**Seated workstation for pressing pins into horn diaphragms**

**Who and why**
- Horn makers press a hollow pin into each diaphragm by hand tools. Depth varies and operators tire.
- We want a complete seated workplace: air-powered press, bench, pin storage, tool tray, chair, footrest and a store for waiting work.

**Work**
- Diaphragm: rim 80 mm, hub 20 mm across and 18 mm long, bore 12 mm, four 5.3 mm holes on a 30 mm circle.
- Pin: 12 mm across, 12 mm long, bore 8.2 mm. It finishes flush or up to 4 mm proud, set in steps of 0.1 mm or finer.
- 300 parts an hour, one shift.

**Press**
- 6.7 kN at 6 bar, 80 mm/s.
- Takes tools with 20 mm shanks, up to 2 kg.

**Workplace**
- Worktop 850 to 1,050 mm high, for sitting and for standing to set up. It takes 300 N leaned on an edge.
- Seat carries 1,200 N, the chair's foot support 500 N, the footrest 1,000 N and the tray 50 N.
- Seat and footrest each adjust by at least 150 mm.
- Two batches of pins kept apart, at least 500 each.
- Store, evenly laid: at least 20 diaphragms, with 200 N carried, and at least eight stacks of blanks, 96 mm across, with 240 N carried. Each is set to its own height, over at least 140 mm.

**Site and safety**
- Dry workshop. Compressed air is laid on, electricity is not.
- Floor space 2.0 x 1.5 m; mass under 200 kg without work.
- Both hands must be occupied during the stroke (ISO 13851, ISO 13855). Emergency stop; pneumatics to ISO 4414.

**Business**
- 50 stations a year.
- Works cost up to €6,000 each; patterns and special tooling up to €15,000 in all.

## Design

**1. What the brief loads**

The press force runs in a loop through tool, work, table, column, head and cylinder. The press loads the bench only with its weight. The chair, footrest, tray and store each have their own load, worst at an edge. At 300 parts an hour there are 12 s for each part. A full 50 mm stroke at 80 mm/s takes 0.6 s, so hand loading is fast enough and only the ram needs power.

**2. 6.7 kN directly from shop air**

A 100 mm piston gives 0.6 x 7,854 = 4.7 kN, which is too little. A 125 mm piston gives 0.6 x 12,272 = 7.36 kN and needs no lever or toggle.

One chamber with a return spring needs one air line, and the ram rises when air is lost. The spring is 170 mm long when free and 99 mm when fitted, at 4.1 N/mm. It takes about 290 N at the top and 490 N at the bottom. Allowing 100 N for seals, 6.77 kN remains at the worst end. With the heaviest tool the moving mass is about 7.5 kg, or 74 N, which the spring holds up.

**3. A cast C-frame, open to the operator**

A four-post press is stiffer, but its front posts stand where the hands load. I choose a C-frame with 108 mm from ram axis to column.

A welded frame needs thick plate, much welding and the same boring afterwards. At 50 a year one sand-casting pattern is affordable, and one core forms throat and column. The walls are 14 mm and the column is hollow, which saves mass and gives the air lines a way up.

At the column face the moment is 7.36 kN x 108 mm = 795 N·m. On the 134 x 34 mm floor section that is about 31 MPa. At the R12 blend I estimate 80 MPa, with the gap opening 0.16 mm. Both are still to be tested.

**4. Depth by moving the whole cylinder**

The cylinder's neck has an M60 x 2 thread and passes through the head. A scale ring with 40 ticks sets its height, so one tick is 2/40 = 0.05 mm. A ring nut under the head clamps the neck and carries the press force. A second one locks the scale ring.

- Flush: the tool lands on the hub after 15 mm. About 6.9 kN on the hub's 114 mm² flat is 61 MPa.
- Proud: with the cylinder raised 35 to 40 mm, the piston lands on the neck first and leaves the pin up to 4.8 mm proud.

The 40 mm ram is C45, induction-hardened and ground. It runs in two bronze bushes 192 mm apart between centres. An arm on a 12 mm guide rod keeps it from turning.

**5. Loading outside the guard**

A fixed nest under the ram would bring the fingers under the tool for every part. I put the nest on a hand slide with 111 mm of travel. Fully out, the diaphragm clears the polycarbonate guard by 3 mm. Pushed home, the carriage meets a stop screw and opens a plunger valve. A 22 N magnet holds it against the plunger's 6 N, which frees both hands.

Five sprung pins in the nest locate the work: four in the diaphragm's holes, one in the loose pin. They sink under a flat punch, so the tool needs no matching holes.

**6. Two hands, without electricity**

A light curtain needs current. Two palm valves feed a pneumatic two-hand block with a 0.5 s window. Their buttons face outward, 820 mm apart, under the ends of the worktop. The signal then passes the slide valve and a hand valve before it reaches the double-poppet press valve. The emergency stop holds a separate dump valve open; when struck, it vents the whole press.

A button is about 430 mm from the tool at its lowest. By ISO 13855, (430 − 250)/1,600 allows 0.11 s to stop.

**7. A bench that holds the press on steel**

On a single wooden top, the wood under the press would creep and its screws would lose their grip. Here two steel bars, 35 mm high, carry it directly on the rails, and two 35 mm plywood boards lie on either side, level with the underside of its foot. Legs are 35 mm square tube. The top is at 945 mm, so the chair is high and a footrest is needed.

The footrest slides along slots in the legs and is clamped by four M8 screws. If one corner takes all 1,000 N, friction at 0.15 on both faces of the leg wall needs 3.3 kN in that screw. That is spanner work, so the front ball knobs have a hexagon.

**8. Chair, tray and store**

- The seat's clamp lever has a cone that enters countersinks 9 mm apart. The seat can't creep down as it could on a friction clamp.
- The chair's feet stand 420 mm from its axis, so its tipping edge is 420 x cos 45° = 297 mm out. With feet at 273 mm it would be only 193 mm out, and the seat's corners reach 250 mm, so anyone perched there could go over.
- Leaning back is worst with the seat at its highest. I assume a sitter of 600 N who pushes off the footrest with 200 N at the backrest, 980 mm up: 196 N·m. With the weight over the axis, sitter and chair hold against it with (600 + 150) x 0.297 = 223 N·m. The 27 N·m left let the sitter's weight lie 45 mm behind the axis.
- The star's arms are 20 x 40 mm tube. With 1,200 N on a corner of the seat and an uneven floor, one foot takes about 1,030 N with its share of the chair's weight, which gives about 190 MPa at the hub.
- The tray swings 45° each way and passes 4 mm above the worktop.
- Two sheet-steel bins stand one above the other at 26° and keep the batches apart.
- A four-legged rack would hold the store more steadily, but each of its two shelves would need four clamps to set its height. Two single-post stands need one screw each. Their tipping edge is only 228/2 = 114 mm from the post, or 98 mm with the castors at their worst, while the top reaches 189 mm. They need an even load.

**9. Making fifty a year**

- Sand casting: frame and cylinder pot in iron, hood in aluminium. They need draft, and machining on the working faces only.
- Turning: neck, ram, piston, nuts and bushes. The ram is machined soft, then hardened and ground.
- Milling: slide, carriage and ram arm.
- Laser cutting and folding: bins, aprons, footrest and brackets. Bends need relief at the corners, but no special dies.
- Sawn tube and bar, welded: bench, chair and stands. Closed tubes need vent holes.
- Plywood: boards sawn, tray routed, seat and backrest glued from veneers in heated moulds.
- Bought: valves, air service unit, seals, magnet, knobs, castors and screws.

**10. Air lines**

The supply passes a lock-out valve, filter, regulator and lubricator behind the bench, then the dump valve. A 12 mm hose rises through the column to the main valve under the hood. A steel pipe feeds the cylinder. Pilot tubes are 6 mm. Slack in the column allows for the depth setting.

**Assembly**

1. Weld the bench; fit feet, sliding nuts, tray clevis, footrest, boards, aprons, palm valves and air supply.
2. Build the fixture, screw it to the press table and bolt the frame on its bars.
3. Build the cylinder from the neck upward. The buffer nut holds the spring while the pot is closed.
4. Lower the cylinder into the head; fit clamp nut, arm, guide rod, tool, pipe and hood.
5. Fit guard, bins and tray; build chair and stands; lay the tubes and test at 6 bar.

**Service**

- The hood slides off backward past the pipe.
- Grease nipples serve the ram and the slide.
- The nest comes off upward by two screws.

**Check against the brief**

- Force: not shown. The sum gives 6.77 kN at full stroke, only 1% over, and the seals' 100 N is a guess. It must be measured at 6 bar, and the return spring made softer if it falls short.
- 80 mm/s and 300 parts an hour: to be tested, with the throttle set.
- Pin depth: met, flush to 4.8 mm proud, 0.05 mm a tick.
- Tools: met, 20 mm bore; the spring lifts 2 kg.
- Worktop: met, 945 mm. 300 N at the overhanging end gives 0.4 MPa in the board, and plywood bears more than 10 MPa.
- Seat and chair foot support: to be tested. The tipping edge, 297 mm from the axis, lies outside the whole seat and holds a sitter who leans back with the weight up to 45 mm behind the axis. With the backrest far out the weight moves back too, and the back bar can be drawn out over 110 mm and still be clamped, so the chair could go over. The bar needs an outer stop, which isn't in the model yet, and that case must be in the test.
- Footrest load: to be tested, with the screws tightened by spanner.
- Tray: 31 MPa in the arm with 50 N at the far corner; the 4 mm plate where the strut is welded to it is to be tested.
- Adjustment: met; seat 180 mm, footrest 180 mm, stands 160 mm.
- Pins: met. 500 need about 1.1 l, and the smaller bin has over 2 l.
- Store: met for room, with 24 places and nine stacks. Loads to be tested; uneven loading, which the brief doesn't ask for, can tip a stand.
- Floor: met, about 1.68 x 1.3 m with the backrest fully out.
- Mass: estimated 176 kg, to be weighed.
- Two-hand control: both hands are occupied. The block's type to ISO 13851 isn't shown; its maker must certify it. The 0.11 s stopping time is to be tested. Protection of a second person is missed, as the guard's sides and top are open. Polycarbonate must close both back to the column, with the hand valve moved outside, and a shield on the slide must fill the front opening when pushed home and carry the handle, which the left side would block. Still to be worked out are a shield that leaves the hands room to load, a way to the clamp nut under the closed top and new runs for the air tubes; the gaps left have to be checked to ISO 13857.
- Emergency stop: provided; venting time and ISO 4414 conformity to be tested.
- Cost: not costed, so €6,000 a station and €15,000 for patterns and tooling both stay open until prices are in. Folded sheet, sawn tube and only three casting patterns serve it; the plywood moulds count as tooling too.

The model below still has the open guard and a back bar without an outer stop. Both hold up its release; mass and floor space must be taken again once they are changed.

design.py (build123d, millimetres) builds the pieces and their assembly, and ends with product, the parts list, where each made piece names the folder of its shop programs. Its other words: bodies: what moves as one, the first standing still; joins: how the copies of a body hold; joints: a tree, each at 0 in the pose drawn; stops: copies that meet at the end of a range; couples: gears, screws, belts and cables; followers: pushed along until they touch; springs: their two ends; cables: drawn only; order: each copy with the way it comes from, and how far; show: about six seconds of the product at work; carries: the load of its use; yearly: how many are made in a year; spec: the ratings, loads, sizes and flows of such a product; drives: what moves each axis; tools: tool points with their payload. Part 1 of 4:

FILE: design.py
"""Seated pin-pressing workstation: a C-frame air press with a hand slide, on a bench with bins, tray, chair and two stands."""

from math import cos, hypot, radians, sin, sqrt, tan

from build123d import *


# ---- Bench (origin on the floor, between the legs)
BENCH_H, BOARD_T, BOARD_IN, BOARD_OUT, BOARD_D = 945, 35, 124, 478, 386
FRAME_H = BENCH_H - BOARD_T
LEG, LEG_X, LEG_Y, LEG_Z, TUBE_WALL, TUBE_R = 35, 355, 175, 66, 2, 3
LEG_FACE = LEG_X - LEG / 2
RAIL, TOP_RAIL_H, LOW_RAIL_Z = 30, 40, 181
RAIL_Z = FRAME_H - TOP_RAIL_H / 2
LONG_RAIL, SHORT_RAIL = 2 * LEG_X - LEG, 2 * LEG_Y - LEG
PLUG_H = 20  # a solid end, butt-welded under the tube and dressed flush
BOARD_SCREW_X, BOARD_SCREW_Y, APRON_SCREW_X, APRON_SCREW_Y = (160, 300), 50, (-270, -100, 100, 270), (-80, 80)
APRON_H, APRON_T, APRON_FLANGE = 196, 1.5, 28
SUPPORT_X, SUPPORT_W, SUPPORT_L = 60, 20, 384  # the bars under the press
PALM_Y, PALM_Z, PALM_D, PALM_T, BUTTON_TRAVEL, VALVE_PITCH = -115, 855, 40, 26, 4, 24  # outside the legs and under the boards' ends, where no knee or hip gets
PALM_SCREW_H, PALM_PORT_H, PALM_PORTS = 41, 25, (-9, 9)  # above the button
SERVICE_X, SERVICE_Z, SERVICE_HALF, SERVICE_PORT_H, DUMP_HALF = 110, 830, 70, 10, 25
DUMP_X = SERVICE_X + SERVICE_HALF + DUMP_HALF
DUMP_PORTS = [(18, 0, -12), (11, 0, 14), (11, -16, 8), (11, 16, 8)]  # size, x and z of the outlet, the pilot and the feeds of the two palm valves
TOWEL_X = -285
HOLDER_X, HOLDER_R, HOLDER_Z, HOLDER_DEPTH, HOLDER_RINGS, WIRE = -430, 45, 748, 135, (42, 94), 4
HOLDER_T, HOLDER_SCREWS, LOOP_R, CRADLE_R = 3, (-15, 15), 30, 15

# ---- Footrest (origin at the height of its clamp screws)
REST_Z, REST_RANGE, REST_TILT, REST_HALF, REST_T, REST_R = 358, (-100, 80), 7, 312, 3, 6
REST_FRONT, REST_BACK, REST_UPSTAND, REST_SKIRT, REST_DROP = -192, 186, 24, 30, 4
LUG_T, LUG_W, LUG_L, SLOT_W, MAT_T = 5, 28, 28, 9, 3
NUT_W, NUT_L, NUT_T, NUT_PAD_D, NUT_PAD_Y = LEG - 2 * TUBE_WALL - 0.6, 50, 10, 14, 16
SPACER_D, SPACER_L = 22, LEG_FACE - REST_HALF - LUG_T

# ---- Press frame (origin on the ram's axis, under the foot)
RAM_Y, DRAFT = -105, 1
FOOT_HALF, FOOT_FRONT, FOOT_BACK, FOOT_H, TABLE_PAD, TABLE_BACK, TABLE_H = 110, -113, 305, 18, 84, 93, 36
THROAT, FRAME_TOP, HEAD_UNDER, HEAD_FRONT, HEAD_HALF = 108, 395, 311, -40, 39
COLUMN_HALF, COLUMN_BACK, COLUMN_BACK_TOP, WALL = 61, 302, 286, 14
GUSSET_Y, GUSSET_Z = 10, 266
THROAT_R, RIB_H = 12, 6  # the blend from column to table, and the rib inside each wall's front edge
RIB_BACK, RIB_END, FLOOR_H = 120, 145, TABLE_H - 2  # the table runs on as the column's floor
HEAD_HOLLOW, HEAD_BACK, HEAD_ROOF, HEAD_FLOOR = 50, 122, 366, (310, 277)
SEAT_TOP, SEAT_UNDER = 396, 308
SEAT_D, SEAT_BORE, SPOT_D, TOOL_BORE = 74, 60.1, 84, 20
PRESS_SCREWS = [(x, y - RAM_Y) for x in (-SUPPORT_X, SUPPORT_X) for y in (-LEG_Y, LEG_Y)]
HOSE_AT, PILOT_AT, HOSE_WELL, STOP_WELL, TUBE_HOLE_Z = (34, 254), (-22, 254), (0, 225), (0, 185), 305  # ways for the air lines
STOP_SEAT, STOP_Y, STOP_Z, STOP_SCREW_Y = 60, 50, 355, (105, 125)  # the emergency stop, on the head's left flank and facing the operator
STOP_W, STOP_L, STOP_HALF, STOP_AXIS, STOP_D, STOP_PORTS, STOP_PORT_Z = 36, 85, 15, -20, 40, (-25, -9), -35
PLATE_W, PLATE_H, PLATE_T, PLATE_Z = 68, 48, 1, 351
PLATE_SCREWS = [(x, z) for x in (-30, 30) for z in (-20, 20)]

# ---- Cylinder, neck and ram (heights above the press foot
BORE, STROKE, DEPTH_RANGE = 125, 50, (-12, 40)
FLANGE_HALF, FLANGE_FLAT, FLANGE_T, FLANGE_Z, SPIGOT_H = 86, 50, 11, 453, 4
SPRING_PILOT_D, SPRING_PILOT_H = 92, 3
BASE_H = FLANGE_T + SPIGOT_H + SPRING_PILOT_H
POT_Z = FLANGE_Z + FLANGE_T
POT_R, POT_H, POT_DEPTH, BOSS_R, BOSS_H = 72, 133, 125, 17, 13
POT_SCREWS = [(x, y) for x in (-58, 58) for y in (-58, 58)]
G38, G38_PITCH, G18, G18_PITCH = 16.66, 1.337, 9.73, 0.907  # ISO 228 pipe threads G3/8 and G1/8
BREATHER_AT, NECK_NIPPLE_Z = (-28, 28), 446
RUNNING, PRESSED, RAM_BUSH_PRESSED = 0.1, 0.04, 0.08  # play in a bronze bush, of which pressing it in takes about half, and its grip in its seat
NECK_D, NECK_PITCH, NECK_Z, NECK_HEAD_D, NECK_BORE, RELIEF = 60, 2, 250, 68, 42, 5
PISTON_Z, PISTON_H, PISTON_WEB, PISTON_SKIRT, PISTON_D = 567, 20, 9, 6, 124.5
BAND_Z, BAND_W, BAND_ROOT, SEAL_Z, SEAL_W, SEAL_ROOT = -2, 6, 122, 9, 6, 116.1
GLAND_D, GLAND_H, GLAND_LEAD, GLAND_ANGLE = 23.1, 2.6, 1.5, 20  # the room for the stub's ring, with a lead-in to ISO 3601-2
NECK_L, NECK_SHOULDER = PISTON_Z - STROKE - NECK_Z, FLANGE_Z + BASE_H - NECK_Z
BUSH_D, BUSH_L, BUSH_IN, WIPER_H = 46, 40, 30, 5
SPRING_D, SPRING_WIRE, SPRING_COILS, SPRING_FREE = 106, 6, 3.25, 170  # 4.1 N/mm; the shear runs from 370 to 630 MPa over the stroke
SPRING_L = PISTON_Z - POT_Z - SPIGOT_H
RING_D, RING_H, SCALE_D, SCALE_H, TICKS, TICK_D, TICK_L = 80, 14, 76, 12, 40, 1, 4
SPANNER_D, SCALE_HOLES = 6, range(-17, 343, 120)  # one pin spanner fits the ring nuts and the scale ring
INDEX_D, INDEX_Z = 3, 386  # the mark that the ticks are read against
RAM_D, RAM_Z, NOSE_D, NOSE_L, RAM_THREAD, RAM_PITCH, RAM_THREAD_TO = 40, 191, 36, 22, 39, 1.5, 82
RAM_L, STUB_D, STUB_PITCH, STUB_L, STUB_THREAD, SHANK_L = PISTON_Z - RAM_Z, 20, 1.5, 20, 14, 36
STOP_NUT_D, STOP_NUT_H, FLATS, FLATS_H = 49, 17.5, 46, 7
BUMPER_D, BUMPER_T, BUFFER_FLANGE = 58, 4, 6
BUFFER_H = STOP_NUT_H - BUMPER_T
ARM_H, ARM_D, ARM_W, PINCH_Y, SLIT = 20, 52, 16, 35, 3
ROD_Y, ROD_D, ROD_THIN, ROD_Z, ROD_STEP, ROD_TOP, ROD_THREAD = 110, 12, 9, 183, 266, 510, 12
ROD_BUSH_D, ROD_BUSH_L, ROD_BOSS_D = 16, 25, 36
TOMMY_D, TOMMY_DROP = 4, 6  # a bar through the rod's top holds it while its nut is tightened
EYE_D, EYE_PLAY = 22, 1.2  # the eye in the valve plate only keeps the cylinder from turning
TOOL_D, TOOL_H, TOOL_ROOT = 38, 41, 0.6
SHANK_D, TOOL_FLAT = TOOL_BORE - 0.02, (4, 16, 9)  # the flat: from, to, off the axis

# ---- Valve plate and hood
VALVE_T, VALVE_HALF, VALVE_FRONT, VALVE_BACK = 10, 52, 41, 286
VALVE_SCREWS = [(x, y) for x in (-22, 22) for y in (50, 77)]
PILLARS, PILLAR_D, PILLAR_THREAD = [(-40, 135), (-40, 272)], 12, 14
MAIN_Y, MAIN_PITCH, LOGIC_AT = 190, 84, (36, 190)
MAIN_H, EXHAUST_Y, PILOT_Y, BLOW_PORT = 60, 205, 175, (8, 228)
LOGIC_PORTS = (-18, 0, 18)  # the output and the two palms
MAIN_SCREWS = [(0, MAIN_Y + side * MAIN_PITCH / 2) for side in (-1, 1)]
LOGIC_SCREWS = [(LOGIC_AT[0], LOGIC_AT[1] + dy) for dy in (-20, 20)]
HOOD_HALF, HOOD_FRONT, HOOD_BACK, HOOD_Z, HOOD_H, HOOD_WALL, HOOD_NOTCH, HOOD_SLOT = 70, 36, 298, 419, 177, 4, (75, 60), 20
HOOD_VENT_D, HOOD_VENT_Y, HOOD_VENT_Z = 3, 80, (80, 90)
PILLAR_L = HOOD_Z + HOOD_H - HOOD_WALL - FLANGE_Z
PIPE_D, PIPE_WALL, PIPE_Y, PIPE_Z, PIPE_R, PIPE_START, PIPE_END = 14, 1.5, 145, 639, 38, 38, 548

# ---- Guard
BAR_T, BAR_R, BAR_H, BAR_Z, BAR_HALF, BAR_FRONT, BAR_KNEE, BAR_END, BAR_SEAT, BAR_SCREW_Y = 4, 6, 28, 251, 94, -72, 80, 180, 61.5, 152
GUARD_T, GUARD_HALF, GUARD_TOP = 5, 85, BAR_Z + BAR_H / 2 - 1
GUARD_STUD_X, GUARD_STUD_L, GUARD_HOLE_D, STRIP_T, STRIP_H, STRIP_HALF = (-70, -25, 25, 70), 12, 6, 3, 25, 82  # studs and strip that clamp the pane behind the bar
GUARD_BACK = BAR_FRONT + BAR_T + GUARD_T
GUARD_LUG_X, GUARD_LUG_W, GUARD_LUG_T, LEVEL_SCREW_AT = (-84, -48), 14, 3, (-55, GUARD_BACK - GUARD_T / 2)
GUARD_GATE = [(68, 55), (68, 78), (52, 78), (52, 94), (42, 94), (42, 127), (22, 127), (22, 149)]  # passes carriage, plate, nest, the work's rim, and its hub with the loose pin
HAND_VALVE_SCREWS = [(-8, 244), (19, 244)]

# ---- Fixture (heights above the press foot)
TRAVEL, FIX_HALF, FIX_FRONT, FIX_STEP, FIX_BACK, FIX_TAIL, FIX_H = 93, 66, -136, 49, 141, 44, 21
LOAD_OUT = 18  # drawn out so much further, the work goes on and off 3 clear of the guard
FIX_TOP = TABLE_H + FIX_H
FIX_SCREWS, FIX_DOWELS = [(x, y) for x in (-35, 35) for y in (-98, 25)], [(-45, -35), (45, -35)]
FIX_DOWEL_D, DOWEL_GRIP, IRON_GRIP, DOWEL_PLAY = 6, 0.02, 0.01, 0.05  # an m6 pin's hole is reamed under where it holds the pin (less in grey iron), and over where it lifts off
KEY_W, KEY_FRONT, KEY_BACK, KEY_R, KEY_FLANGE, KEY_UNDER, KEY_TAIL, KEY_PLAY, KEY_SCREW_Y, NIPPLE_Z = 20, -16, 84, 6.5, 6, 9, 2, 0.06, (0, 33), 14
CARRIAGE_L, CARRIAGE_H, PAD_W, PAD_L, PAD_H = 82, 18, 98, 76, 16
GRIP_Y, GRIP_REACH, GRIP_D = 28, 36, 18  # the slide's handle, on its left and outside the guard
NEST_D, NEST_H, PIN_R, PIN_D, CENTRE_PIN_D, PIN_L, PIN_OUT = 75, 32, 15, 5, 8, 45, 23
NEST_SCREW_X, NEST_SCREW_SINK, NEST_WEB, NEST_SPIGOT_D, NEST_SINK = 31, 6, 14, 50, 4
NEST_SPIGOT = PAD_H + NEST_SINK
PILOT_D, PILOT_T, PILOT_STEM_D, PILOT_TRAVEL, PILOT_SEAT = 42, PIN_L - PIN_OUT - NEST_WEB, 14, PIN_OUT + 1, 9  # the five pins give way under the tool
PILOT_SPRING_D, PILOT_WIRE, PILOT_COILS, PILOT_FREE = 20, 1.2, 5, 47  # 8 N at the top
NEST_Z = FIX_TOP + CARRIAGE_H + PAD_H
PILOT_Z, PILOT_FLOOR = NEST_Z + NEST_H + PIN_OUT - PIN_L, FIX_TOP + CARRIAGE_H - PILOT_SEAT
PILOT_SPRING_L = PILOT_Z - PILOT_FLOOR
PINS = [(PIN_R * cos(radians(a)), PIN_R * sin(radians(a))) for a in (45, 135, 225, 315)]
POST_X, POST_Y, POST_W, POST_L, POST_H, STOP_H = 33, 121, 20, 30, 22, 12
POST_SCREW_Y, NOZZLE_BORE, NOZZLE_PORT = (-8, 8), 8.4, (-40, 24)
SLIDE_VALVE_Y, SLIDE_VALVE_SCREWS = 51, (100, 128)
TAIL_SCREWS = [*((x, POST_Y + y) for x in (-POST_X, POST_X) for y in POST_SCREW_Y), *((0, y) for y in SLIDE_VALVE_SCREWS)]
STOP_HEAD, MAGNET_D, MAGNET_L = 5, 8, 20

# ---- The work: a horn diaphragm, into whose hub a hollow pin is pressed flush (origin under the rim)
WORK_D, WORK_T, WORK_STEPS, WORK_HUB, WORK_TOP, WORK_NOTCHES = 80, 1, ((56, 2.5), (40, 6)), 20, 12, 6  # steps: diameter and height
WORK_UNDER, WORK_FLOAT, WORK_HOLE_D = 6, 0.2, PIN_D + 0.3  # the hub's lower end bears in the nest, and the rim floats
WORK_PIN_D, WORK_PIN_L, WORK_PIN_LEAD = 12, 12, 2  # stuck in the hub by its lead, it stands 145 high: 4 under the gate and 5 under the tool

# ---- Bins (origin at the front of the floor's underside, y up the slope)
BIN_X, BIN_Y, BIN_Z, BIN_SLOPE, BIN_HALF, BIN_T = -265, -121, 996, 26, 75, 1
LOW_BIN, HIGH_BIN = (80, 273), (164, 237)  # upright height, length of the floor
LIP_L, LIP_RISE, CHEEK_H, BIN_FOOT_X, BIN_FOOT_W, BIN_FOOT_T = 72, 13, 38, 40, 46, 3
BIN_BACK_H = 20  # above this low wall each bin is open at its high end, where it is filled
STACK_X, STACK_Y, BIN_SCREW_Y, CLINCH_D = 38, (92, 131, 170, 209), (40, 190), 5.4
LOW_GATE, HIGH_GATE, GUIDE_H, GATE_LIFT = (20, 72, 58), (32, 121, 88), 18, 7.7  # lower edge, handle, top of the guides
GUIDE_GAP, FELT_W, FELT_T = 0.7, 7, 1  # a felt in each guide presses on the gate, which stays where it is set
BIN_TOE, BIN_HEEL, BIN_PAD = -68, 240, 30
BIN_PAD_Y = BIN_HEEL + BIN_PAD - 10
BIN_PAD_SCREWS = [(BIN_X + side * BIN_FOOT_X, BIN_Y + BIN_PAD_Y) for side in (-1, 1)]

# ---- Swing tray (origin on its pivot)
PIVOT_Z, PIVOT_REACH, CLEVIS_T, CLEVIS_W, HUB, HUB_L, WASHER_T = 768, 32, 4, 34, 24, 64, 1.6
PIVOT_X = LEG_FACE - CLEVIS_T - PIVOT_REACH
PIVOT_BUSH_D = 12
CLEVIS_GAP = HUB + 2 * WASHER_T
CLEVIS_H, CLEVIS_TIP, CLEVIS_ROOT, CLEVIS_R, CLEVIS_SCREW_Z = 57, -15, 16, 4.1, 21
TUBE_D, ELBOW_Y, ARM_LEAN, ARM_VENT_Y, TRAY_Z = 20, -168, 21, -76, 185
ARM_WALL = 3
TRAY_W, TRAY_D, TRAY_T, TRAY_R, TRAY_X, TRAY_Y, BAND_T, BAND_H = 356, 268, 15, 28, 106, -125, 2, 16
MOUNT_T, MOUNT_X, MOUNT_Y, TAB_W, TAB_H = 4, (-25, 135), (-235, -75), 58, 24
MOUNT_SCREWS = [(x, y) for x in (25, 115) for y in (-205, -95)]
CLIPS = [(6, -244), (254, -244)]

# ---- Chair (origin on the floor under its column, x forward)
CHAIR_AT, STAR_TURN, SEAT_TURN, SEAT_RANGE = (28, -517), 71, 64, (-162, 18)
CHAIR_HUB_D, CHAIR_HUB_Z, CHAIR_HUB_H, STAR_R, STAR_W, STAR_H, STAR_END, GLIDE_H = 73, 5, 51, 420, 20, 40, 30, 12  # the tipping edge, STAR_R x cos 45, lies outside the seat's corners
COLUMN_D, COLUMN_TUBE, COLUMN_Z, COLUMN_TOP, CLAMP_H, CLAMP_SPIGOT, LEVER_Z = 50, 3, 10, 372, 36, 60, 392
JOURNAL_D, SWIVEL_SEAT_D, SWIVEL_L, SWIVEL_FLANGE, KEEPER_Z, KEEPER_GROOVE = 40, 44.6, 40, 4, 320.5, (36, 7)  # the head swivels in a bush and is kept by a screw in a groove
COLUMN_L = COLUMN_TOP - SWIVEL_FLANGE - COLUMN_Z
GROOVE_W, GROOVE_FLOOR, NOTCH_D, NOTCH_PITCH, LEVER_TIP_D, SEAT_POST_D = 10.4, 9.5, 9.8, 9, 4, 18
NOTCH_APEX = GROOVE_FLOOR - NOTCH_D / 2
SPINDLE_D, SPINDLE_Z, BEAM_Z, BEAM_T, BEAM_X, BEAM_W = 28, 250, 654, 10, (-178, 105), 90
COLLAR_D, COLLAR_Z, COLLAR_H, STRUT_W, STRUT_T, STRUT_LEAN, STRUT_Z, STRUT_TAIL = 61, 290, 37, 20, 6, 16.5, 306, 12
FOOT_BAR_X, FOOT_BAR_Z, FOOT_BAR_D, FOOT_BAR_L, FOOT_ARM_VENT = 140, 308, 16, 305, 22
PLY_T, SEAT_W, SEAT_TILT, SEAT_DIP, SEAT_POST_X, SEAT_POST_Y = 9, 370, 6, (-95, 670), (-15, 80), 32
SEAT_PLATE_X, SEAT_PLATE_L, SEAT_PLATE_W, SEAT_PLATE_T, SEAT_PLUG = 25, 150, 260, 5, 3
SEAT_SCREW_AT = (55, 88)
SEAT_LINE = [(-192, 707), (*SEAT_DIP, 150), (135, SEAT_DIP[1] + 230 * tan(radians(SEAT_TILT)), 72), (178, 668)]
BACK_T, BACK_W, BACK_LEAN, BACK_HINGE = 8, 32, 17, (-222, 906)
BACK_KNEE, BACK_BEND, BACK_TIP, BACK_REACH, BACK_PLAY = (-246, 24), (82, 50), 52, 10, 0.3  # the bar's bends: place and inner radius
PUCK_D, PUCK_L, PUCK_Y, PUCK_THREAD, BACKREST_W = 32, 34, 28, 15, 280
GUIDE_L, GUIDE_W, GUIDE_T, YOKE_W, SPINDLE_CAP_D, SPINDLE_CAP_H = 56, 44, 18, 38, 38, 28

# ---- Stands (origin under the pads)
NEAR_STAND, FAR_STAND = (895, -378, 74, 237, 157), (917, 106, 10, 292, 235)  # x, y, height of the pads, turn, bare length of the post
SLEEVE_D, SLEEVE_WALL, SLEEVE_Z, SLEEVE_TOP, SLEEVE_SCREW_Z = 48, 8, 4, 470, 417  # cold-drawn precision tube to EN 10305-1, whose bore holds 0.15
FIN_T, FIN_H, FIN_R, FIN_CUT, STAND_PAD, STAND_PAD_R, CASTOR_PITCH = 6, 72, 240, 26, 70, 228, 38
POST_TUBE, POST_D, POST_WALL, POST_FLOOR, POST_RANGE, NEAR_POST_L, FAR_POST_L = 32, 31.6, 5, 14, (137, 297), 720, 656
STAND_SCREW, POST_GROOVE_W = 8, 8.4
BLOCK_W, BLOCK_D, BLOCK_H, BLOCK_BORE, BLOCK_SOCKET, BLOCK_BOLT_Z, BLOCK_PIN = 50, 44, 62, POST_D + 0.2, 50, 34, (0, 13)
BRACKET_W, BRACKET_T, BRACKET_TOP, BRACKET_SCREWS = 80, 6, 87, [(-26, 8), (26, 8)]
TOP_SIDE, ANGLE, ANGLE_T = 378, 25, 3
LEDGE_Z = BRACKET_TOP + BRACKET_T + ANGLE_T
CARRIER_SIDE, CARRIER_H, CARRIER_RAIL_Z, HANDLE_W, HANDLE_D, HANDLE_R = 370, 143, 85, 122, 6, 10
INSERT_T, WORK_X, WORK_Y, WORK_SINK = 25, (-137.5, -82.5, -27.5, 27.5, 82.5, 137.5), (-123, -41, 41, 123), 16
RIM_W, SEAT_HALF = 9, 14  # slots and seats in the insert
PALLET_T, PALLET_ROD_D, PALLET_ROD_L, STACK_D, STACK_H = 25, 5, 192, 96, 110
PALLET_RODS = [(x, y) for x in (-157, -37, 157) for y in (-157, -17, 123)]

CUT = Mode.SUBTRACT
UP, DOWN, LEFT, RIGHT, FRONT, BACK = (0, 0, 1), (0, 0, -1), (-1, 0, 0), (1, 0, 0), (0, -1, 0), (0, 1, 0)
PITCH = {2: 0.4, 3: 0.5, 4: 0.7, 5: 0.8, 6: 1, 8: 1.25, 10: 1.5, 12: 1.75, 16: 2}
ON_BASE = (Align.CENTER, Align.CENTER, Align.MIN)


# ---------------------------------------------------------------- features
def on(at, way=UP):
    """The place whose z axis points that way."""
    return Location(Plane(origin=at, z_dir=way))


def path(points, closed=False):
    """Straight lines through the points, with an arc at each corner that has a radius: (point, radius)."""
    edges, ends = [], []
    for k, (p, r) in enumerate(points):
        if not r or not closed and k in (0, len(points) - 1):
            ends.append((p, p))
            continue
        a, b = (points[k - 1][0] - p).normalized(), (points[(k + 1) % len(points)][0] - p).normalized()
        half = radians(a.get_angle(b)) / 2
        ends.append((p + a * (r / tan(half)), p + b * (r / tan(half))))
        edges.append(Edge.make_three_point_arc(ends[-1][0], p + (a + b).normalized() * (r / sin(half) - r), ends[-1][1]))
    runs = zip(ends, ends[1:] + ends[:closed])
    return Wire(edges + [Edge.make_line(a[1], b[0]) for a, b in runs if (a[1] - b[0]).length > 1e-6])


def sketch(points, plane=Plane.XY):
    """A face from corners (u, v) or (u, v, radius)."""
    return Face(path([(plane.from_local_coords(Vector(p[0], p[1])), p[2] if len(p) > 2 else 0) for p in points], True))


def prism(points, lo, hi, plane=Plane.XY, mode=Mode.ADD, taper=0):
    face = sketch(points, plane.offset(lo))
    extrude(face if face.normal_at().dot(plane.z_dir) > 0 else -face, hi - lo, taper=taper, mode=mode)


def oblong(x0, x1, y0, y1, r=0):
    return [(x0, y0, r), (x1, y0, r), (x1, y1, r), (x0, y1, r)]


def square(half, r=0):
    return oblong(-half, half, -half, half, r)


def mirrored(right):
    return [*right, *((-p[0], *p[1:]) for p in reversed(right))]


def octagon(x, y, cut):
    return mirrored([(x - cut, -y), (x, cut - y), (x, y - cut), (x - cut, y)])


def block(x0, x1, y0, y1, z0, z1, mode=Mode.ADD):
    prism(oblong(x0, x1, y0, y1), z0, z1, mode=mode)


def turned(profile, mode=Mode.ADD):
    """A profile of (radius, z) revolved about z."""
    revolve(sketch(profile, Plane.XZ), Axis.Z, mode=mode)


def ring(outside, inside, height, edge=0.5):
    """The profile of a ring with broken edges."""
    a, b = inside / 2, outside / 2
    return [(a + edge, 0), (b - edge, 0), (b, edge), (b, height - edge), (b - edge, height), (a + edge, height), (a, height - edge), (a, edge)]


def boss(d, at, way, length, mode=Mode.ADD):
    with Locations(on(at, way)):
        Cylinder(d / 2, length, align=ON_BASE, mode=mode)


def hexagon(flats, at, way, length, mode=Mode.ADD):
    corners = [(flats / sqrt(3) * cos(radians(a)), flats / sqrt(3) * sin(radians(a))) for a in range(0, 360, 60)]
    prism(corners, 0, length, Plane(origin=at, z_dir=way), mode)


def hole(d, at, way, depth):
    boss(d, at, way, depth, CUT)


def tapped(d, at, way, depth):
    """A blind metric thread, with its core hole three pitches deeper."""
    hole(d, at, way, depth)
    hole(round(d - PITCH[d], 1), at, way, depth + 3 * PITCH[d])


def countersunk(d, head, at, way, depth):
    hole(d, at, way, depth)
    with Locations(on(at, way)):
        Cone(head / 2, 0, head / 2, align=ON_BASE, mode=CUT)


def slot(width, a, b):
    """The corners of a round-ended slot between the centres a and b."""
    e = (Vector(*b) - Vector(*a)).normalized() * (width / 2)
    return [(p[0] + s * e.X - t * e.Y, p[1] + s * e.Y + t * e.X, width / 2) for p, s, t in ((a, -1, -1), (b, 1, -1), (b, 1, 1), (a, -1, 1))]


def strip(line, t, r):
    """The section of a bent sheet about its middle line; r is the inner radius where a corner has none of its own."""
    points, sides = [Vector(p[0], p[1]) for p in line], ([], [])
    ways = [(b - a).normalized() for a, b in zip(points, points[1:])]
    for p, given, a, b in zip(points, line, ways[:1] + ways, ways + ways[-1:]):
        across, turn = Vector(-(a + b).Y, (a + b).X) * (t / 2 / (1 + a.dot(b))), a.cross(b).Z
        for side, sign in zip(sides, (1, -1)):
            inner = given[2] if len(given) > 2 else r
            side.append((p.X + sign * across.X, p.Y + sign * across.Y, 0 if abs(turn) < 1e-9 else inner + t * (turn * sign < 0)))
    return sides[0] + sides[1][::-1]


def bent(points, d, r, wall=0):
    """A rod or tube swept along straights and bends of radius r."""
    line = path([(Vector(*p), r) for p in points])
    plane = Plane(origin=points[0], z_dir=Vector(*points[1]) - Vector(*points[0]))
    sweep(Face(Wire.make_circle(d / 2, plane), [Wire.make_circle(d / 2 - wall, plane)] if wall else []), line)


def box_tube(w, h, lo, hi, plane):
    prism(oblong(-w / 2, w / 2, -h / 2, h / 2, TUBE_R), lo, hi, plane)
    prism(oblong(TUBE_WALL - w / 2, w / 2 - TUBE_WALL, TUBE_WALL - h / 2, h / 2 - TUBE_WALL, TUBE_R - TUBE_WALL), lo, hi, plane, CUT)


def angle_bar(lo, hi, plane):
    prism([(0, 0), (ANGLE, 0), (ANGLE, ANGLE_T), (ANGLE_T, ANGLE_T), (ANGLE_T, ANGLE), (0, ANGLE)], lo, hi, plane)


def mitre(at, away):
    """Saws off all that lies beyond the plane through at."""
    split(bisect_by=Plane(origin=at, z_dir=away), keep=Keep.BOTTOM)


def polar(r, degrees, start=(0, 0)):
    return start[0] + r * cos(radians(degrees)), start[1] + r * sin(radians(degrees))


def lean(height, degrees=DRAFT):
    return height * tan(radians(degrees))


# ---------------------------------------------------------------- press
PLATE_AT = Pos(0, HEAD_FRONT + lean(PLATE_Z - HEAD_UNDER), PLATE_Z) * Rot(90 - DRAFT, 0, 0)
TABLE_PLAN = oblong(3 - FOOT_HALF, FOOT_HALF - 3, FOOT_FRONT, FOOT_BACK, 8)


def frame_hull():
    """Foot and column of the C-frame, before the throat is cored out."""
    grow = lean(FRAME_TOP - FOOT_H)
    with BuildPart() as hull:
        plan = [(HEAD_HALF + grow, HEAD_FRONT - grow + lean(FRAME_TOP - HEAD_UNDER), 12), (COLUMN_HALF + grow, THROAT - 15, 100), (COLUMN_HALF + grow, COLUMN_BACK + 20)]
        prism(mirrored(plan), FOOT_H, FRAME_TOP, taper=DRAFT)
        side = [(FOOT_FRONT, FOOT_H), (COLUMN_BACK, FOOT_H), (COLUMN_BACK_TOP, FRAME_TOP, 26), (FOOT_FRONT, FRAME_TOP)]
        prism(side, -FOOT_HALF, FOOT_HALF, Plane.YZ, Mode.INTERSECT)
        crown = [f for f in hull.faces() if f.normal_at().Z > 0.03]
        rim = [e for f in crown for e in f.edges() if sum(e.is_same(o) for g in crown for o in g.edges()) == 1 and e.center().Z > FOOT_H + 1]
        fillet(rim, 4)
        prism(mirrored([(FOOT_HALF, 0), (FOOT_HALF - lean(FOOT_H), FOOT_H, 7)]), -FOOT_BACK - 20, 20 - FOOT_FRONT, Plane.XZ)
        fillet([e for e in hull.edges() if abs(e.center().Z - FOOT_H) < 0.01 and abs(e.center().X) < COLUMN_HALF + 10 and FOOT_FRONT < e.center().Y < FOOT_BACK], 8)
        prism(oblong(-FOOT_HALF, FOOT_HALF, FOOT_FRONT, FOOT_BACK, 8), 0, FRAME_TOP, mode=Mode.INTERSECT, taper=DRAFT)
        with BuildPart():  # table
            prism(TABLE_PLAN, 0, TABLE_H, taper=DRAFT)
            ramp = [(FOOT_FRONT, 0), (TABLE_BACK + 24, 0), (TABLE_BACK, TABLE_H), (FOOT_FRONT, TABLE_H)]
            prism(ramp, -FOOT_HALF, FOOT_HALF, Plane.YZ, Mode.INTERSECT)
    return hull.part


def frame_room(table=TABLE_H):
    """The throat and the hollow of the column, which one core forms."""
    inner = COLUMN_HALF + lean(FRAME_TOP - FOOT_H) - WALL
    with BuildPart() as room:
        rear = COLUMN_BACK - WALL
        prism([(THROAT - 20, FLOOR_H), (rear, FLOOR_H, 6), (COLUMN_BACK_TOP - WALL, FRAME_TOP - WALL, 12), (HEAD_BACK + 40, FRAME_TOP - WALL, 12), (HEAD_BACK + 5, HEAD_ROOF, 12),
               (HEAD_HOLLOW, HEAD_ROOF, 12), (HEAD_HOLLOW, HEAD_FLOOR[0], 10), (HEAD_BACK, HEAD_FLOOR[1], 5), (HEAD_BACK, GUSSET_Z, 5), (THROAT - 20, GUSSET_Z)], -inner, inner, Plane.YZ)
        plan = [(inner - COLUMN_HALF + HEAD_HALF, HEAD_FRONT), (inner - RIB_H, THROAT - 15, 100), (inner - RIB_H, RIB_BACK, 20), (inner, RIB_END, 20), (inner, FOOT_BACK)]
        prism(mirrored(plan), FOOT_H, FRAME_TOP, mode=Mode.INTERSECT, taper=DRAFT)
        flanks = [f for f in room.faces() if abs(f.normal_at().X) > 0.9]
        fillet([e for f in flanks for e in f.edges() if sum(e.is_same(o) for g in flanks for o in g.edges()) == 1], 3)
        prism([(FOOT_FRONT, table), (TABLE_PAD + TABLE_H - table, table), (TABLE_PAD + 2, FLOOR_H), (THROAT, FLOOR_H, THROAT_R), (THROAT, GUSSET_Z, 10), (GUSSET_Y, HEAD_UNDER, 30), (FOOT_FRONT, HEAD_UNDER)], -FOOT_HALF, FOOT_HALF, Plane.YZ)
    return room.part


BAR_PAD = oblong(THROAT - 12, BAR_END + 9, BAR_Z - BAR_H / 2 - 0.3, BAR_Z + BAR_H / 2 + 0.3, 8.5)  # its flanks keep the guard bar from tilting
STOP_PAD = oblong(STOP_Y + 20, STOP_Y + STOP_L + 9, STOP_Z - STOP_HALF - 3, STOP_Z + STOP_HALF + 3, 8.5)


def make_c_frame():
    with BuildPart() as p:
        add(frame_hull())
        add(frame_room(), mode=CUT)
        boss(SEAT_D, (0, 0, SEAT_UNDER), UP, SEAT_TOP - SEAT_UNDER)
        hole(SPOT_D, (0, 0, SEAT_UNDER), DOWN, 20)
        hole(SEAT_BORE, (0, 0, SEAT_TOP), DOWN, SEAT_TOP - SEAT_UNDER)
        boss(ROD_BOSS_D, (0, ROD_Y, FRAME_TOP), UP, SEAT_TOP - FRAME_TOP)
        hole(ROD_BUSH_D, (0, ROD_Y, SEAT_TOP), DOWN, ROD_BUSH_L)
        hole(13, (0, ROD_Y, FRAME_TOP), DOWN, FRAME_TOP - GUSSET_Z + 10)
        hole(TOOL_BORE, (0, 0, 0), UP, TABLE_H)  # table bore 20 H7
        for x, y in PRESS_SCREWS:
            tapped(10, (x, y, 0), UP, 18)
        for x, y in FIX_SCREWS:
            hole(9, (x, y, 0), UP, TABLE_H)
            hole(15, (x, y, 0), UP, 9)
        for x, y in FIX_DOWELS:
            hole(FIX_DOWEL_D - IRON_GRIP, (x, y, 0), UP, TABLE_H)
        hole(25, (*HOSE_WELL, 0), UP, FLOOR_H)
        hole(16, (*STOP_WELL, 0), UP, FLOOR_H)
        for x, y in (HOSE_AT, PILOT_AT):
            hole(15, (x, y, FRAME_TOP), DOWN, WALL + 6)
        hole(14, (0, FOOT_BACK, TUBE_HOLE_Z), FRONT, 40)
        for side in (-1, 1):  # seats for the guard bar
            prism(BAR_PAD, *sorted((side * BAR_SEAT, side * FOOT_HALF)), Plane.YZ, CUT)
            hole(8, (side * BAR_SEAT, BAR_SCREW_Y, BAR_Z), (-side, 0, 0), WALL + 3)
        prism(STOP_PAD, -FOOT_HALF, -STOP_SEAT, Plane.YZ, CUT)  # seat for the emergency stop
        for y in STOP_SCREW_Y:
            hole(6, (-STOP_SEAT, y, STOP_Z), RIGHT, WALL + RIB_H + 4)
        hole(INDEX_D, (0, HEAD_FRONT + lean(INDEX_Z - HEAD_UNDER) - 0.1, INDEX_Z), BACK, 1.5)
        for x, z in PLATE_SCREWS:
            tapped(2, (PLATE_AT * Pos(x, z, 0.2)).position, -Plane(PLATE_AT).z_dir, 5.2)
    return p.part


def make_type_plate():
    with BuildPart() as p:
        prism(oblong(-PLATE_W / 2, PLATE_W / 2, -PLATE_H / 2, PLATE_H / 2, 3), 0, PLATE_T)
        for x, y in PLATE_SCREWS:
            hole(2.4, (x, y, 0), UP, PLATE_T)
    return p.part


def make_support_bar():
    with BuildPart() as p:
        block(-SUPPORT_W / 2, SUPPORT_W / 2, -SUPPORT_L / 2, SUPPORT_L / 2, 0, BOARD_T)
        for y in (-LEG_Y, LEG_Y):
            hole(11, (0, y, BOARD_T), DOWN, BOARD_T)
    return p.part


FLANGE = octagon(FLANGE_HALF, FLANGE_HALF, FLANGE_HALF - FLANGE_FLAT)


def pot_outside():
    with BuildPart() as p:
        prism(FLANGE, 0, FLANGE_T, taper=DRAFT)
        turned([(0, FLANGE_T), (POT_R + 2.5, FLANGE_T), (POT_R, FLANGE_T, 2), (POT_R - lean(POT_H - FLANGE_T), POT_H, 6), (BOSS_R, POT_H, 3), (BOSS_R - 1, POT_H + BOSS_H, 3), (0, POT_H + BOSS_H)])
    return p.part


def make_cylinder_pot():
    with BuildPart() as p:
        add(pot_outside())
        turned([(0, 0), (BORE / 2 + 1, 0), (BORE / 2, 2), (BORE / 2, POT_DEPTH), (0, POT_DEPTH)], CUT)
        hole(G38, (0, 0, POT_DEPTH), UP, POT_H)
        for x, y in POT_SCREWS:
            hole(9, (x, y, 0), UP, FLANGE_T)
    return p.part


def make_cylinder_base():
    spigot, seat, pilot = BORE / 2 - 0.05, FLANGE_T + SPIGOT_H, SPRING_PILOT_D / 2
    with BuildPart() as p:
        prism(FLANGE, 0, FLANGE_T)
        turned([(0, FLANGE_T), (spigot, FLANGE_T), (spigot, seat - 0.5), (spigot - 0.5, seat), (pilot, seat), (pilot, BASE_H - 0.5), (pilot - 0.5, BASE_H), (0, BASE_H)])
        hole(NECK_D, (0, 0, 0), UP, BASE_H)
        hole(G18, (*BREATHER_AT, 0), UP, BASE_H)
        for x, y in POT_SCREWS:
            hole(8, (x, y, 0), UP, FLANGE_T)
        for x, y in VALVE_SCREWS:
            hole(6, (x, y, 0), UP, seat)
    return p.part


def make_neck():
    r, head, seat = NECK_D / 2, NECK_HEAD_D / 2, BUSH_D / 2
    with BuildPart() as p:
        turned([(seat + 0.5, 0), (r - 1.5, 0), (r, 1.5), (r, NECK_SHOULDER - RELIEF), (r - 1.5, NECK_SHOULDER - RELIEF), (r - 1.5, NECK_SHOULDER), (head, NECK_SHOULDER),
                (head, NECK_L - 1), (head - 1, NECK_L), (seat + 0.5, NECK_L), (seat, NECK_L - 0.5), (seat, NECK_L - BUSH_L), (NECK_BORE / 2, NECK_L - BUSH_L),
                (NECK_BORE / 2, BUSH_IN + WIPER_H + BUSH_L), (seat, BUSH_IN + WIPER_H + BUSH_L), (seat, 0.5)])
        hole(6, (0, 0, NECK_NIPPLE_Z - NECK_Z), LEFT, r)  # greases the room between the bushes; marked off with the cylinder base screwed home, so that it looks left
    return p.part


def make_ram_bush():
    with BuildPart() as p:
        turned(ring(BUSH_D + RAM_BUSH_PRESSED, RAM_D + RUNNING, BUSH_L))
    return p.part


def make_rod_bush():
    with BuildPart() as p:
        turned(ring(ROD_BUSH_D + PRESSED, ROD_D + RUNNING, ROD_BUSH_L))
    return p.part


def make_rod_eye():
    bore, seat, r, collar = (ROD_D + EYE_PLAY) / 2, (ROD_BUSH_D + PRESSED) / 2, EYE_D / 2, ROD_BUSH_L - VALVE_T
    with BuildPart() as p:
        turned([(bore + 0.3, 0), (r - 0.3, 0), (r, 0.3), (r, collar), (seat, collar), (seat, ROD_BUSH_L - 0.3), (seat - 0.3, ROD_BUSH_L), (bore + 0.3, ROD_BUSH_L), (bore, ROD_BUSH_L - 0.3), (bore, 0.3)])
    return p.part


def make_ring_nut():
    with BuildPart() as p:
        turned(ring(RING_D, NECK_D, RING_H, 0.8))
        for a in range(-55, 305, 60):  # holes for a pin spanner
            hole(SPANNER_D, (*polar(RING_D / 2, a), RING_H / 2), (*polar(-1, a), 0), 5.5)
    return p.part


def make_scale_ring():
    with BuildPart() as p:
        turned(ring(SCALE_D, NECK_D, SCALE_H, 0.5))
        with PolarLocations(SCALE_D / 2, TICKS), Locations((0, 0, SCALE_H - TICK_L)):  # one tick is 0.05 of depth
            Cylinder(TICK_D / 2, TICK_L, align=ON_BASE, mode=CUT)
        for a in SCALE_HOLES:
            hole(SPANNER_D, (*polar(SCALE_D / 2, a), (SCALE_H - TICK_L) / 2), (*polar(-1, a), 0), 4.5)
    return p.part


def make_ram():
    nose, thread, r, stub = NOSE_D / 2, RAM_THREAD / 2, RAM_D / 2, STUB_D / 2
    with BuildPart() as p:
        turned([(0, 0), (nose - 0.5, 0), (nose, 0.5), (nose, NOSE_L), (thread - 1, NOSE_L), (thread, NOSE_L + 1), (thread, RAM_THREAD_TO - 4), (thread - 1.2, RAM_THREAD_TO - 4),
                (thread - 1.2, RAM_THREAD_TO), (r - 0.5, RAM_THREAD_TO), (r, RAM_THREAD_TO + 1.5), (r, RAM_L - 2), (r - 0.7, RAM_L), (stub, RAM_L), (stub, RAM_L + STUB_L - 1),
                (stub - 1, RAM_L + STUB_L), (0, RAM_L + STUB_L)])
        turned([(0, 0), (TOOL_BORE / 2 + 0.6, 0), (TOOL_BORE / 2, 0.6), (TOOL_BORE / 2, SHANK_L + 4), (0, SHANK_L + 4)], CUT)  # tool bore 20 H7
        hole(6, (0, -nose, ARM_H / 2), BACK, nose)
    return p.part


def spanner_flats(top):
    for side in (-1, 1):
        block(*sorted((side * FLATS / 2, side * STOP_NUT_D)), -STOP_NUT_D, STOP_NUT_D, top - FLATS_H, top, CUT)


def make_stroke_nut():
    with BuildPart() as p:
        turned(ring(STOP_NUT_D, RAM_THREAD, STOP_NUT_H))
        spanner_flats(STOP_NUT_H)
    return p.part


def make_buffer_nut():
    """Its flange carries the urethane ring that meets the neck's end at every return, whatever stroke is set."""
    a, b, flange = RAM_THREAD / 2, STOP_NUT_D / 2, BUMPER_D / 2
    with BuildPart() as p:
        turned([(a + 0.5, 0), (flange - 0.5, 0), (flange, 0.5), (flange, BUFFER_FLANGE), (b, BUFFER_FLANGE), (b, BUFFER_H - 0.5), (b - 0.5, BUFFER_H), (a + 0.5, BUFFER_H), (a, BUFFER_H - 0.5), (a, 0.5)])
        spanner_flats(BUFFER_H)
    return p.part


def make_piston():
    r, stub, gland, seat, low = PISTON_D / 2, STUB_D / 2 + 0.05, GLAND_D / 2, SPRING_D / 2 + 1, -PISTON_SKIRT
    grooves = [corner for z, w, root in ((BAND_Z, BAND_W, BAND_ROOT), (SEAL_Z, SEAL_W, SEAL_ROOT)) for corner in ((r, z), (root / 2, z), (root / 2, z + w), (r, z + w))]
    with BuildPart() as p:
        turned([(gland + lean(GLAND_LEAD, GLAND_ANGLE), 0), (seat, 0), (seat, low), (r - 0.5, low), (r, low + 0.5), *grooves, (r, PISTON_H - 0.5), (r - 0.5, PISTON_H),
                (22, PISTON_H), (22, PISTON_WEB), (stub, PISTON_WEB), (stub, GLAND_H), (gland, GLAND_H), (gland, GLAND_LEAD)])
    return p.part


def make_return_spring():
    with BuildPart() as p:  # the room that the coils take
        boss(SPRING_D, (0, 0, 0), UP, SPRING_L)
        hole(SPRING_D - 2 * SPRING_WIRE, (0, 0, 0), UP, SPRING_L)
    return p.part


def make_ram_arm():
    with BuildPart() as p:
        boss(ARM_D, (0, 0, 0), UP, ARM_H)
        prism(slot(ARM_W, (0, 0), (0, ROD_Y)), 0, ARM_H)
        boss(ARM_W + 4, (0, ROD_Y, 0), UP, ARM_H)
        fillet([e for e in p.edges().filter_by(Axis.Z) if abs(abs(e.center().X) - ARM_W / 2) < 0.01], 6)
        hole(NOSE_D, (0, 0, 0), UP, ARM_H)
        block(-SLIT / 2, SLIT / 2, 0, 2 * PINCH_Y, 0, ARM_H, CUT)
        hole(8, (0, 2 * PINCH_Y, 0), UP, ARM_H)
        hole(6.6, (0, ROD_Y, 0), UP, ARM_H)
        hole(6.6, (0, PINCH_Y, ARM_H / 2), RIGHT, ARM_D)
        hole(6, (0, PINCH_Y, ARM_H / 2), LEFT, ARM_D)
        hole(7, (0, 0, ARM_H / 2), FRONT, ARM_D)
    return p.part


def make_guide_rod():
    seat, step, top = RAM_Z + ARM_H - ROD_Z, ROD_STEP - ROD_Z, ROD_TOP - ROD_Z
    with BuildPart() as p:
        turned([(0, 0), (2.4, 0), (3, 0.6), (3, seat), (ROD_THIN / 2, seat), (ROD_THIN / 2, step - 2), (ROD_D / 2, step), (ROD_D / 2, top - 1), (ROD_D / 2 - 1, top), (0, top)])
        hole(TOMMY_D, (-ROD_D / 2, 0, top - TOMMY_DROP), RIGHT, ROD_D)
    return p.part


def make_tool():
    """A flat punch: it pushes the nest's pins down, drives the loose pin home and lands on the work's hub."""
    shank = SHANK_D / 2
    with BuildPart() as p:
        turned([(0, 0), (TOOL_D / 2 - 0.5, 0), (TOOL_D / 2, 0.5), (TOOL_D / 2, TOOL_H - 0.5), (TOOL_D / 2 - 0.5, TOOL_H), (shank, TOOL_H, TOOL_ROOT), (shank, TOOL_H + SHANK_L - 1),
                (shank - 1, TOOL_H + SHANK_L), (0, TOOL_H + SHANK_L)])
        block(-shank, shank, -TOOL_BORE, -TOOL_FLAT[2], TOOL_H + TOOL_FLAT[0], TOOL_H + TOOL_FLAT[1], CUT)  # flat for the set screw
    return p.part


def make_valve_plate():
    with BuildPart() as p:
        prism(mirrored([(32, VALVE_FRONT, 8), (32, ROD_Y + 4, 8), (VALVE_HALF, ROD_Y + 14, 8), (VALVE_HALF, VALVE_BACK, 8)]), 0, VALVE_T)
        hole(ROD_BUSH_D, (0, ROD_Y, 0), UP, VALVE_T)
        for x, y in (HOSE_AT, PILOT_AT):
            hole(15, (x, y, 0), UP, VALVE_T)
        for x, y in VALVE_SCREWS + PILLARS + MAIN_SCREWS + LOGIC_SCREWS:
            hole(6.6, (x, y, 0), UP, VALVE_T)
    return p.part

def make_hood_pillar():
    with BuildPart() as p:
        boss(PILLAR_D, (0, 0, 0), UP, PILLAR_L)
        tapped(6, (0, 0, 0), UP, PILLAR_THREAD)
        tapped(6, (0, 0, PILLAR_L), DOWN, PILLAR_THREAD)
    return p.part


def hood_block(inset):
    """The hood's outside, or its inside."""
    with BuildPart() as p:
        prism(mirrored([(HOOD_HALF - inset, 0), (HOOD_HALF - inset, HOOD_BACK - inset, 14 - inset)]), 0, HOOD_H - inset, taper=DRAFT)
        fillet(p.faces().sort_by(Axis.Z)[-1].edges().sort_by(Axis.Y)[1:], 9 - inset)
    return p.part


def hood_shell():
    """The hood as it is cast."""
    with BuildPart() as p:
        add(hood_block(0))
        add(hood_block(HOOD_WALL), mode=CUT)
        y, z = HOOD_NOTCH
        prism([(0, 0), (y, 0), (y + lean(z), z), (HOOD_FRONT, z), (HOOD_FRONT + lean(HOOD_H - z), HOOD_H), (0, HOOD_H)], -HOOD_HALF, HOOD_HALF, Plane.YZ, CUT)
        turned([(0, HOOD_H - 12), (POT_R - 0.5, HOOD_H - 12), (POT_R, HOOD_H), (0, HOOD_H)], CUT)
    return p.part


def make_hood():
    with BuildPart() as p:
        add(hood_shell())
        prism(slot(HOOD_SLOT, (0, 0), (0, PIPE_Y)), HOOD_H - HOOD_WALL, HOOD_H, mode=CUT)  # the hood slides off backward past the pipe
        for x, y in PILLARS:
            hole(6.6, (x, y, HOOD_H), DOWN, HOOD_WALL)
        for z in HOOD_VENT_Z:
            hole(HOOD_VENT_D, (HOOD_HALF, HOOD_VENT_Y, z), LEFT, 2 * HOOD_WALL)
    return p.part


PIPE_LINE = [(0, PIPE_START, PIPE_Z), (0, PIPE_Y, PIPE_Z), (0, PIPE_Y, PIPE_END)]


def make_feed_pipe():
    with BuildPart() as p:
        bent(PIPE_LINE, PIPE_D, PIPE_R, PIPE_WALL)
    return p.part


BAR_LINE = mirrored([(x + BAR_T / 2, y) for x, y in ((BAR_SEAT, BAR_END), (BAR_SEAT, BAR_KNEE + BAR_HALF - BAR_T - BAR_SEAT), (BAR_HALF - BAR_T, BAR_KNEE), (BAR_HALF - BAR_T, BAR_FRONT + BAR_T / 2))])


def make_guard_bar():
    with BuildPart() as p:
        prism(strip(BAR_LINE, BAR_T, BAR_R), -BAR_H / 2, BAR_H / 2)
        for side in (-1, 1):
            hole(9, (side * BAR_SEAT, BAR_SCREW_Y, 0), (side, 0, 0), BAR_T)
        for y, z in HAND_VALVE_SCREWS:
            hole(4.5, (BAR_HALF, y, z - BAR_Z), LEFT, BAR_T)
    return p.part


def make_guard():
    """A fixed guard, which comes off with tools only."""
    gate = mirrored(GUARD_GATE)[:-2]  # the left leg ends above the slide's handle
    with BuildPart() as p:
        prism([(-GUARD_HALF, gate[-1][1], 2), (-GUARD_HALF, GUARD_TOP, 2), (GUARD_HALF, GUARD_TOP, 2), (GUARD_HALF, gate[0][1], 2), *((x, z, 2.5) for x, z in gate)], 0, GUARD_T, Plane.XZ)
        for x in GUARD_STUD_X:
            hole(GUARD_HOLE_D, (x, 0, BAR_Z), FRONT, GUARD_T)
    return p.part


def make_guard_strip():
    with BuildPart() as p:
        block(-STRIP_HALF, STRIP_HALF, 0, STRIP_T, -STRIP_H / 2, STRIP_H / 2)
        for x in GUARD_STUD_X:
            hole(4.5, (x, 0, 0), BACK, STRIP_T)
    return p.part


def make_guard_lug():
    """Its screw bears on the pane's edge, and levels the gate before the strip is tightened."""
    with BuildPart() as p:
        prism(oblong(*GUARD_LUG_X, BAR_FRONT, BAR_FRONT + GUARD_LUG_W, 1), 0, GUARD_LUG_T)
        hole(3, (*LEVEL_SCREW_AT, 0), UP, GUARD_LUG_T)
    return p.part


# ---------------------------------------------------------------- fixture
KEY_WAY = (KEY_FRONT - TRAVEL - LOAD_OUT, KEY_BACK + 2)


def make_fixture_base():
    with BuildPart() as p:
        prism(mirrored([(FIX_HALF, FIX_FRONT), (FIX_HALF, FIX_STEP), (FIX_TAIL, FIX_STEP, 9), (FIX_TAIL, FIX_BACK)]), 0, FIX_H)
        prism(oblong(-KEY_W / 2, KEY_W / 2, *KEY_WAY, KEY_R - 0.3), 0, FIX_H, mode=CUT)
        prism(oblong(-KEY_W / 2 - KEY_FLANGE - 1, KEY_W / 2 + KEY_FLANGE + 1, KEY_WAY[0] - 1, KEY_WAY[1] + 1, KEY_R + 2), 0, KEY_UNDER, mode=CUT)
        for x, y in FIX_SCREWS:
            tapped(8, (x, y, 0), UP, 13)
        for x, y in FIX_DOWELS:
            hole(FIX_DOWEL_D + DOWEL_PLAY, (x, y, 0), UP, FIX_H)
        for x, y in TAIL_SCREWS:
            hole(6.6, (x, y, 0), UP, FIX_H)
            hole(11, (x, y, 0), UP, 7)
        hole(6, (0, FIX_FRONT, NIPPLE_Z), BACK, 20)
    return p.part


def make_slide_key():
    neck, flange = (KEY_W - KEY_PLAY) / 2, KEY_W / 2 + KEY_FLANGE
    with BuildPart() as p:
        prism(oblong(-neck, neck, KEY_FRONT, KEY_BACK, KEY_R), KEY_UNDER - KEY_PLAY, FIX_H)
        prism(oblong(-flange, flange, KEY_FRONT, KEY_BACK, KEY_R + 2), 1, KEY_UNDER - KEY_PLAY)
        block(-flange, flange, CARRIAGE_L / 2, KEY_BACK, FIX_H - KEY_TAIL, FIX_H, CUT)  # the tail runs under the slide valve
        for y in KEY_SCREW_Y:
            hole(6.6, (0, y, 0), UP, FIX_H)
            hole(11, (0, y, 0), UP, 8)
    return p.part


def make_carriage():
    with BuildPart() as p:
        block(1 - FIX_HALF, FIX_HALF - 1, -CARRIAGE_L / 2, CARRIAGE_L / 2, 0, CARRIAGE_H)
        hole(NEST_SPIGOT_D, (0, 0, CARRIAGE_H), DOWN, NEST_SINK + 0.5)  # centres the nest
        hole(PILOT_SPRING_D + 1, (0, 0, CARRIAGE_H), DOWN, PILOT_SEAT)
        for y in KEY_SCREW_Y:
            hole(6, (0, y, 0), UP, CARRIAGE_H)
        for x in (-NEST_SCREW_X, NEST_SCREW_X):
            hole(5, (x, 0, 0), UP, CARRIAGE_H)
        tapped(6, (1 - FIX_HALF, GRIP_Y, CARRIAGE_H / 2), RIGHT, 12)
        hole(MAGNET_D + 0.1, (POST_X, CARRIAGE_L / 2, STOP_H), FRONT, MAGNET_L + 0.1)
    return p.part


def make_nest_plate():
    with BuildPart() as p:
        prism(octagon(PAD_W / 2, PAD_L / 2, 9), 0, PAD_H)
        hole(NEST_SPIGOT_D + 0.1, (0, 0, 0), UP, PAD_H)
        for x in (-NEST_SCREW_X, NEST_SCREW_X):
            hole(5.5, (x, 0, 0), UP, PAD_H)
    return p.part


def make_nest():
    r, spigot, room, seat, floor = NEST_D / 2, NEST_SPIGOT_D / 2 - 0.02, PILOT_D / 2 + 0.05, WORK_HUB / 2 + 0.15, NEST_H - WORK_UNDER + WORK_FLOAT
    with BuildPart() as p:
        turned([(room + 0.5, -NEST_SPIGOT), (spigot - 0.8, -NEST_SPIGOT), (spigot, 0.8 - NEST_SPIGOT), (spigot, 0), (r - 0.5, 0), (r, 0.5), (r, NEST_H - 1), (r - 1, NEST_H), (0, NEST_H),
                (0, NEST_H - NEST_WEB), (room, NEST_H - NEST_WEB), (room, 0.5 - NEST_SPIGOT)])
        turned([(0, floor), (seat, floor), (seat, NEST_H - 0.8), (seat + 0.8, NEST_H), (0, NEST_H)], CUT)  # the work's hub stands on this floor
        hole(CENTRE_PIN_D + 0.1, (0, 0, NEST_H), DOWN, NEST_WEB)
        for x, y in PINS:
            hole(WORK_HOLE_D, (x, y, NEST_H), DOWN, NEST_WEB)
        for x in (-NEST_SCREW_X, NEST_SCREW_X):
            hole(5.5, (x, 0, NEST_H), DOWN, NEST_H)
            hole(9.5, (x, 0, NEST_H), DOWN, NEST_SCREW_SINK)
    return p.part


def make_pilot_plate():
    """Carries the nest's five pins: four pass through the work, and the centre one guides the loose pin."""
    r, stem, low = PILOT_D / 2, PILOT_STEM_D / 2, PILOT_TRAVEL - PILOT_SPRING_L
    with BuildPart() as p:
        turned([(0, low), (stem - 0.5, low), (stem, low + 0.5), (stem, 0), (r - 0.5, 0), (r, 0.5), (r, PILOT_T - 0.5), (r - 0.5, PILOT_T), (0, PILOT_T)])
        hole(CENTRE_PIN_D - DOWEL_GRIP, (0, 0, PILOT_T), DOWN, PILOT_T)
        hole(CENTRE_PIN_D - 0.2, (0, 0, PILOT_T), DOWN, PILOT_T + 2)
        for x, y in PINS:
            hole(PIN_D - DOWEL_GRIP, (x, y, 0), UP, PILOT_T)
    return p.part


def make_pilot_spring():
    with BuildPart() as p:  # the room that the coils take
        boss(PILOT_SPRING_D, (0, 0, 0), UP, PILOT_SPRING_L)
        hole(PILOT_SPRING_D - 2 * PILOT_WIRE, (0, 0, 0), UP, PILOT_SPRING_L)
    return p.part


def fixture_post(bore):
    with BuildPart() as p:
        block(-POST_W / 2, POST_W / 2, -POST_L / 2, POST_L / 2, 0, POST_H)
        hole(bore, (0, -POST_L / 2, STOP_H), BACK, POST_L)
        for y in POST_SCREW_Y:
            hole(6, (0, y, 0), UP, STOP_H)
    return p.part


def make_stop_post():
    return fixture_post(8)


def make_nozzle_post():
    return fixture_post(NOZZLE_BORE)


# ---------------------------------------------------------------- bench
def leg_tube():
    """A leg with the slot for the footrest in its -x wall."""
    with BuildPart() as p:
        box_tube(LEG, LEG, PLUG_H, FRAME_H - LEG_Z, Plane.XY)
        prism(slot(SLOT_W, *((0, REST_Z - LEG_Z + z) for z in (REST_RANGE[0] + 0.5, REST_RANGE[1] - 0.5))), -LEG, 0, Plane.YZ, CUT)
        hole(10, (0, 0, LOW_RAIL_Z - LEG_Z), RIGHT, LEG)
    return p.part


def make_leg():
    return leg_tube()


def make_tray_leg():
    with BuildPart() as p:
        add(leg_tube())
        for z in (-CLEVIS_SCREW_Z, CLEVIS_SCREW_Z):  # the screws' heads go in through the outer wall
            hole(9, (0, 0, PIVOT_Z - LEG_Z + z), LEFT, LEG)
            hole(15, (0, 0, PIVOT_Z - LEG_Z + z), RIGHT, LEG)
    return p.part


def make_holder_leg():
    with BuildPart() as p:
        add(leg_tube())
        for z in HOLDER_SCREWS:
            hole(3.3, (0, 0, HOLDER_Z - LEG_Z + z), RIGHT, LEG)
    return p.part


def make_foot_plug():
    with BuildPart() as p:
        prism(square(LEG / 2, TUBE_R), 0, PLUG_H)
        hole(16, (0, 0, 0), UP, PLUG_H)
    return p.part
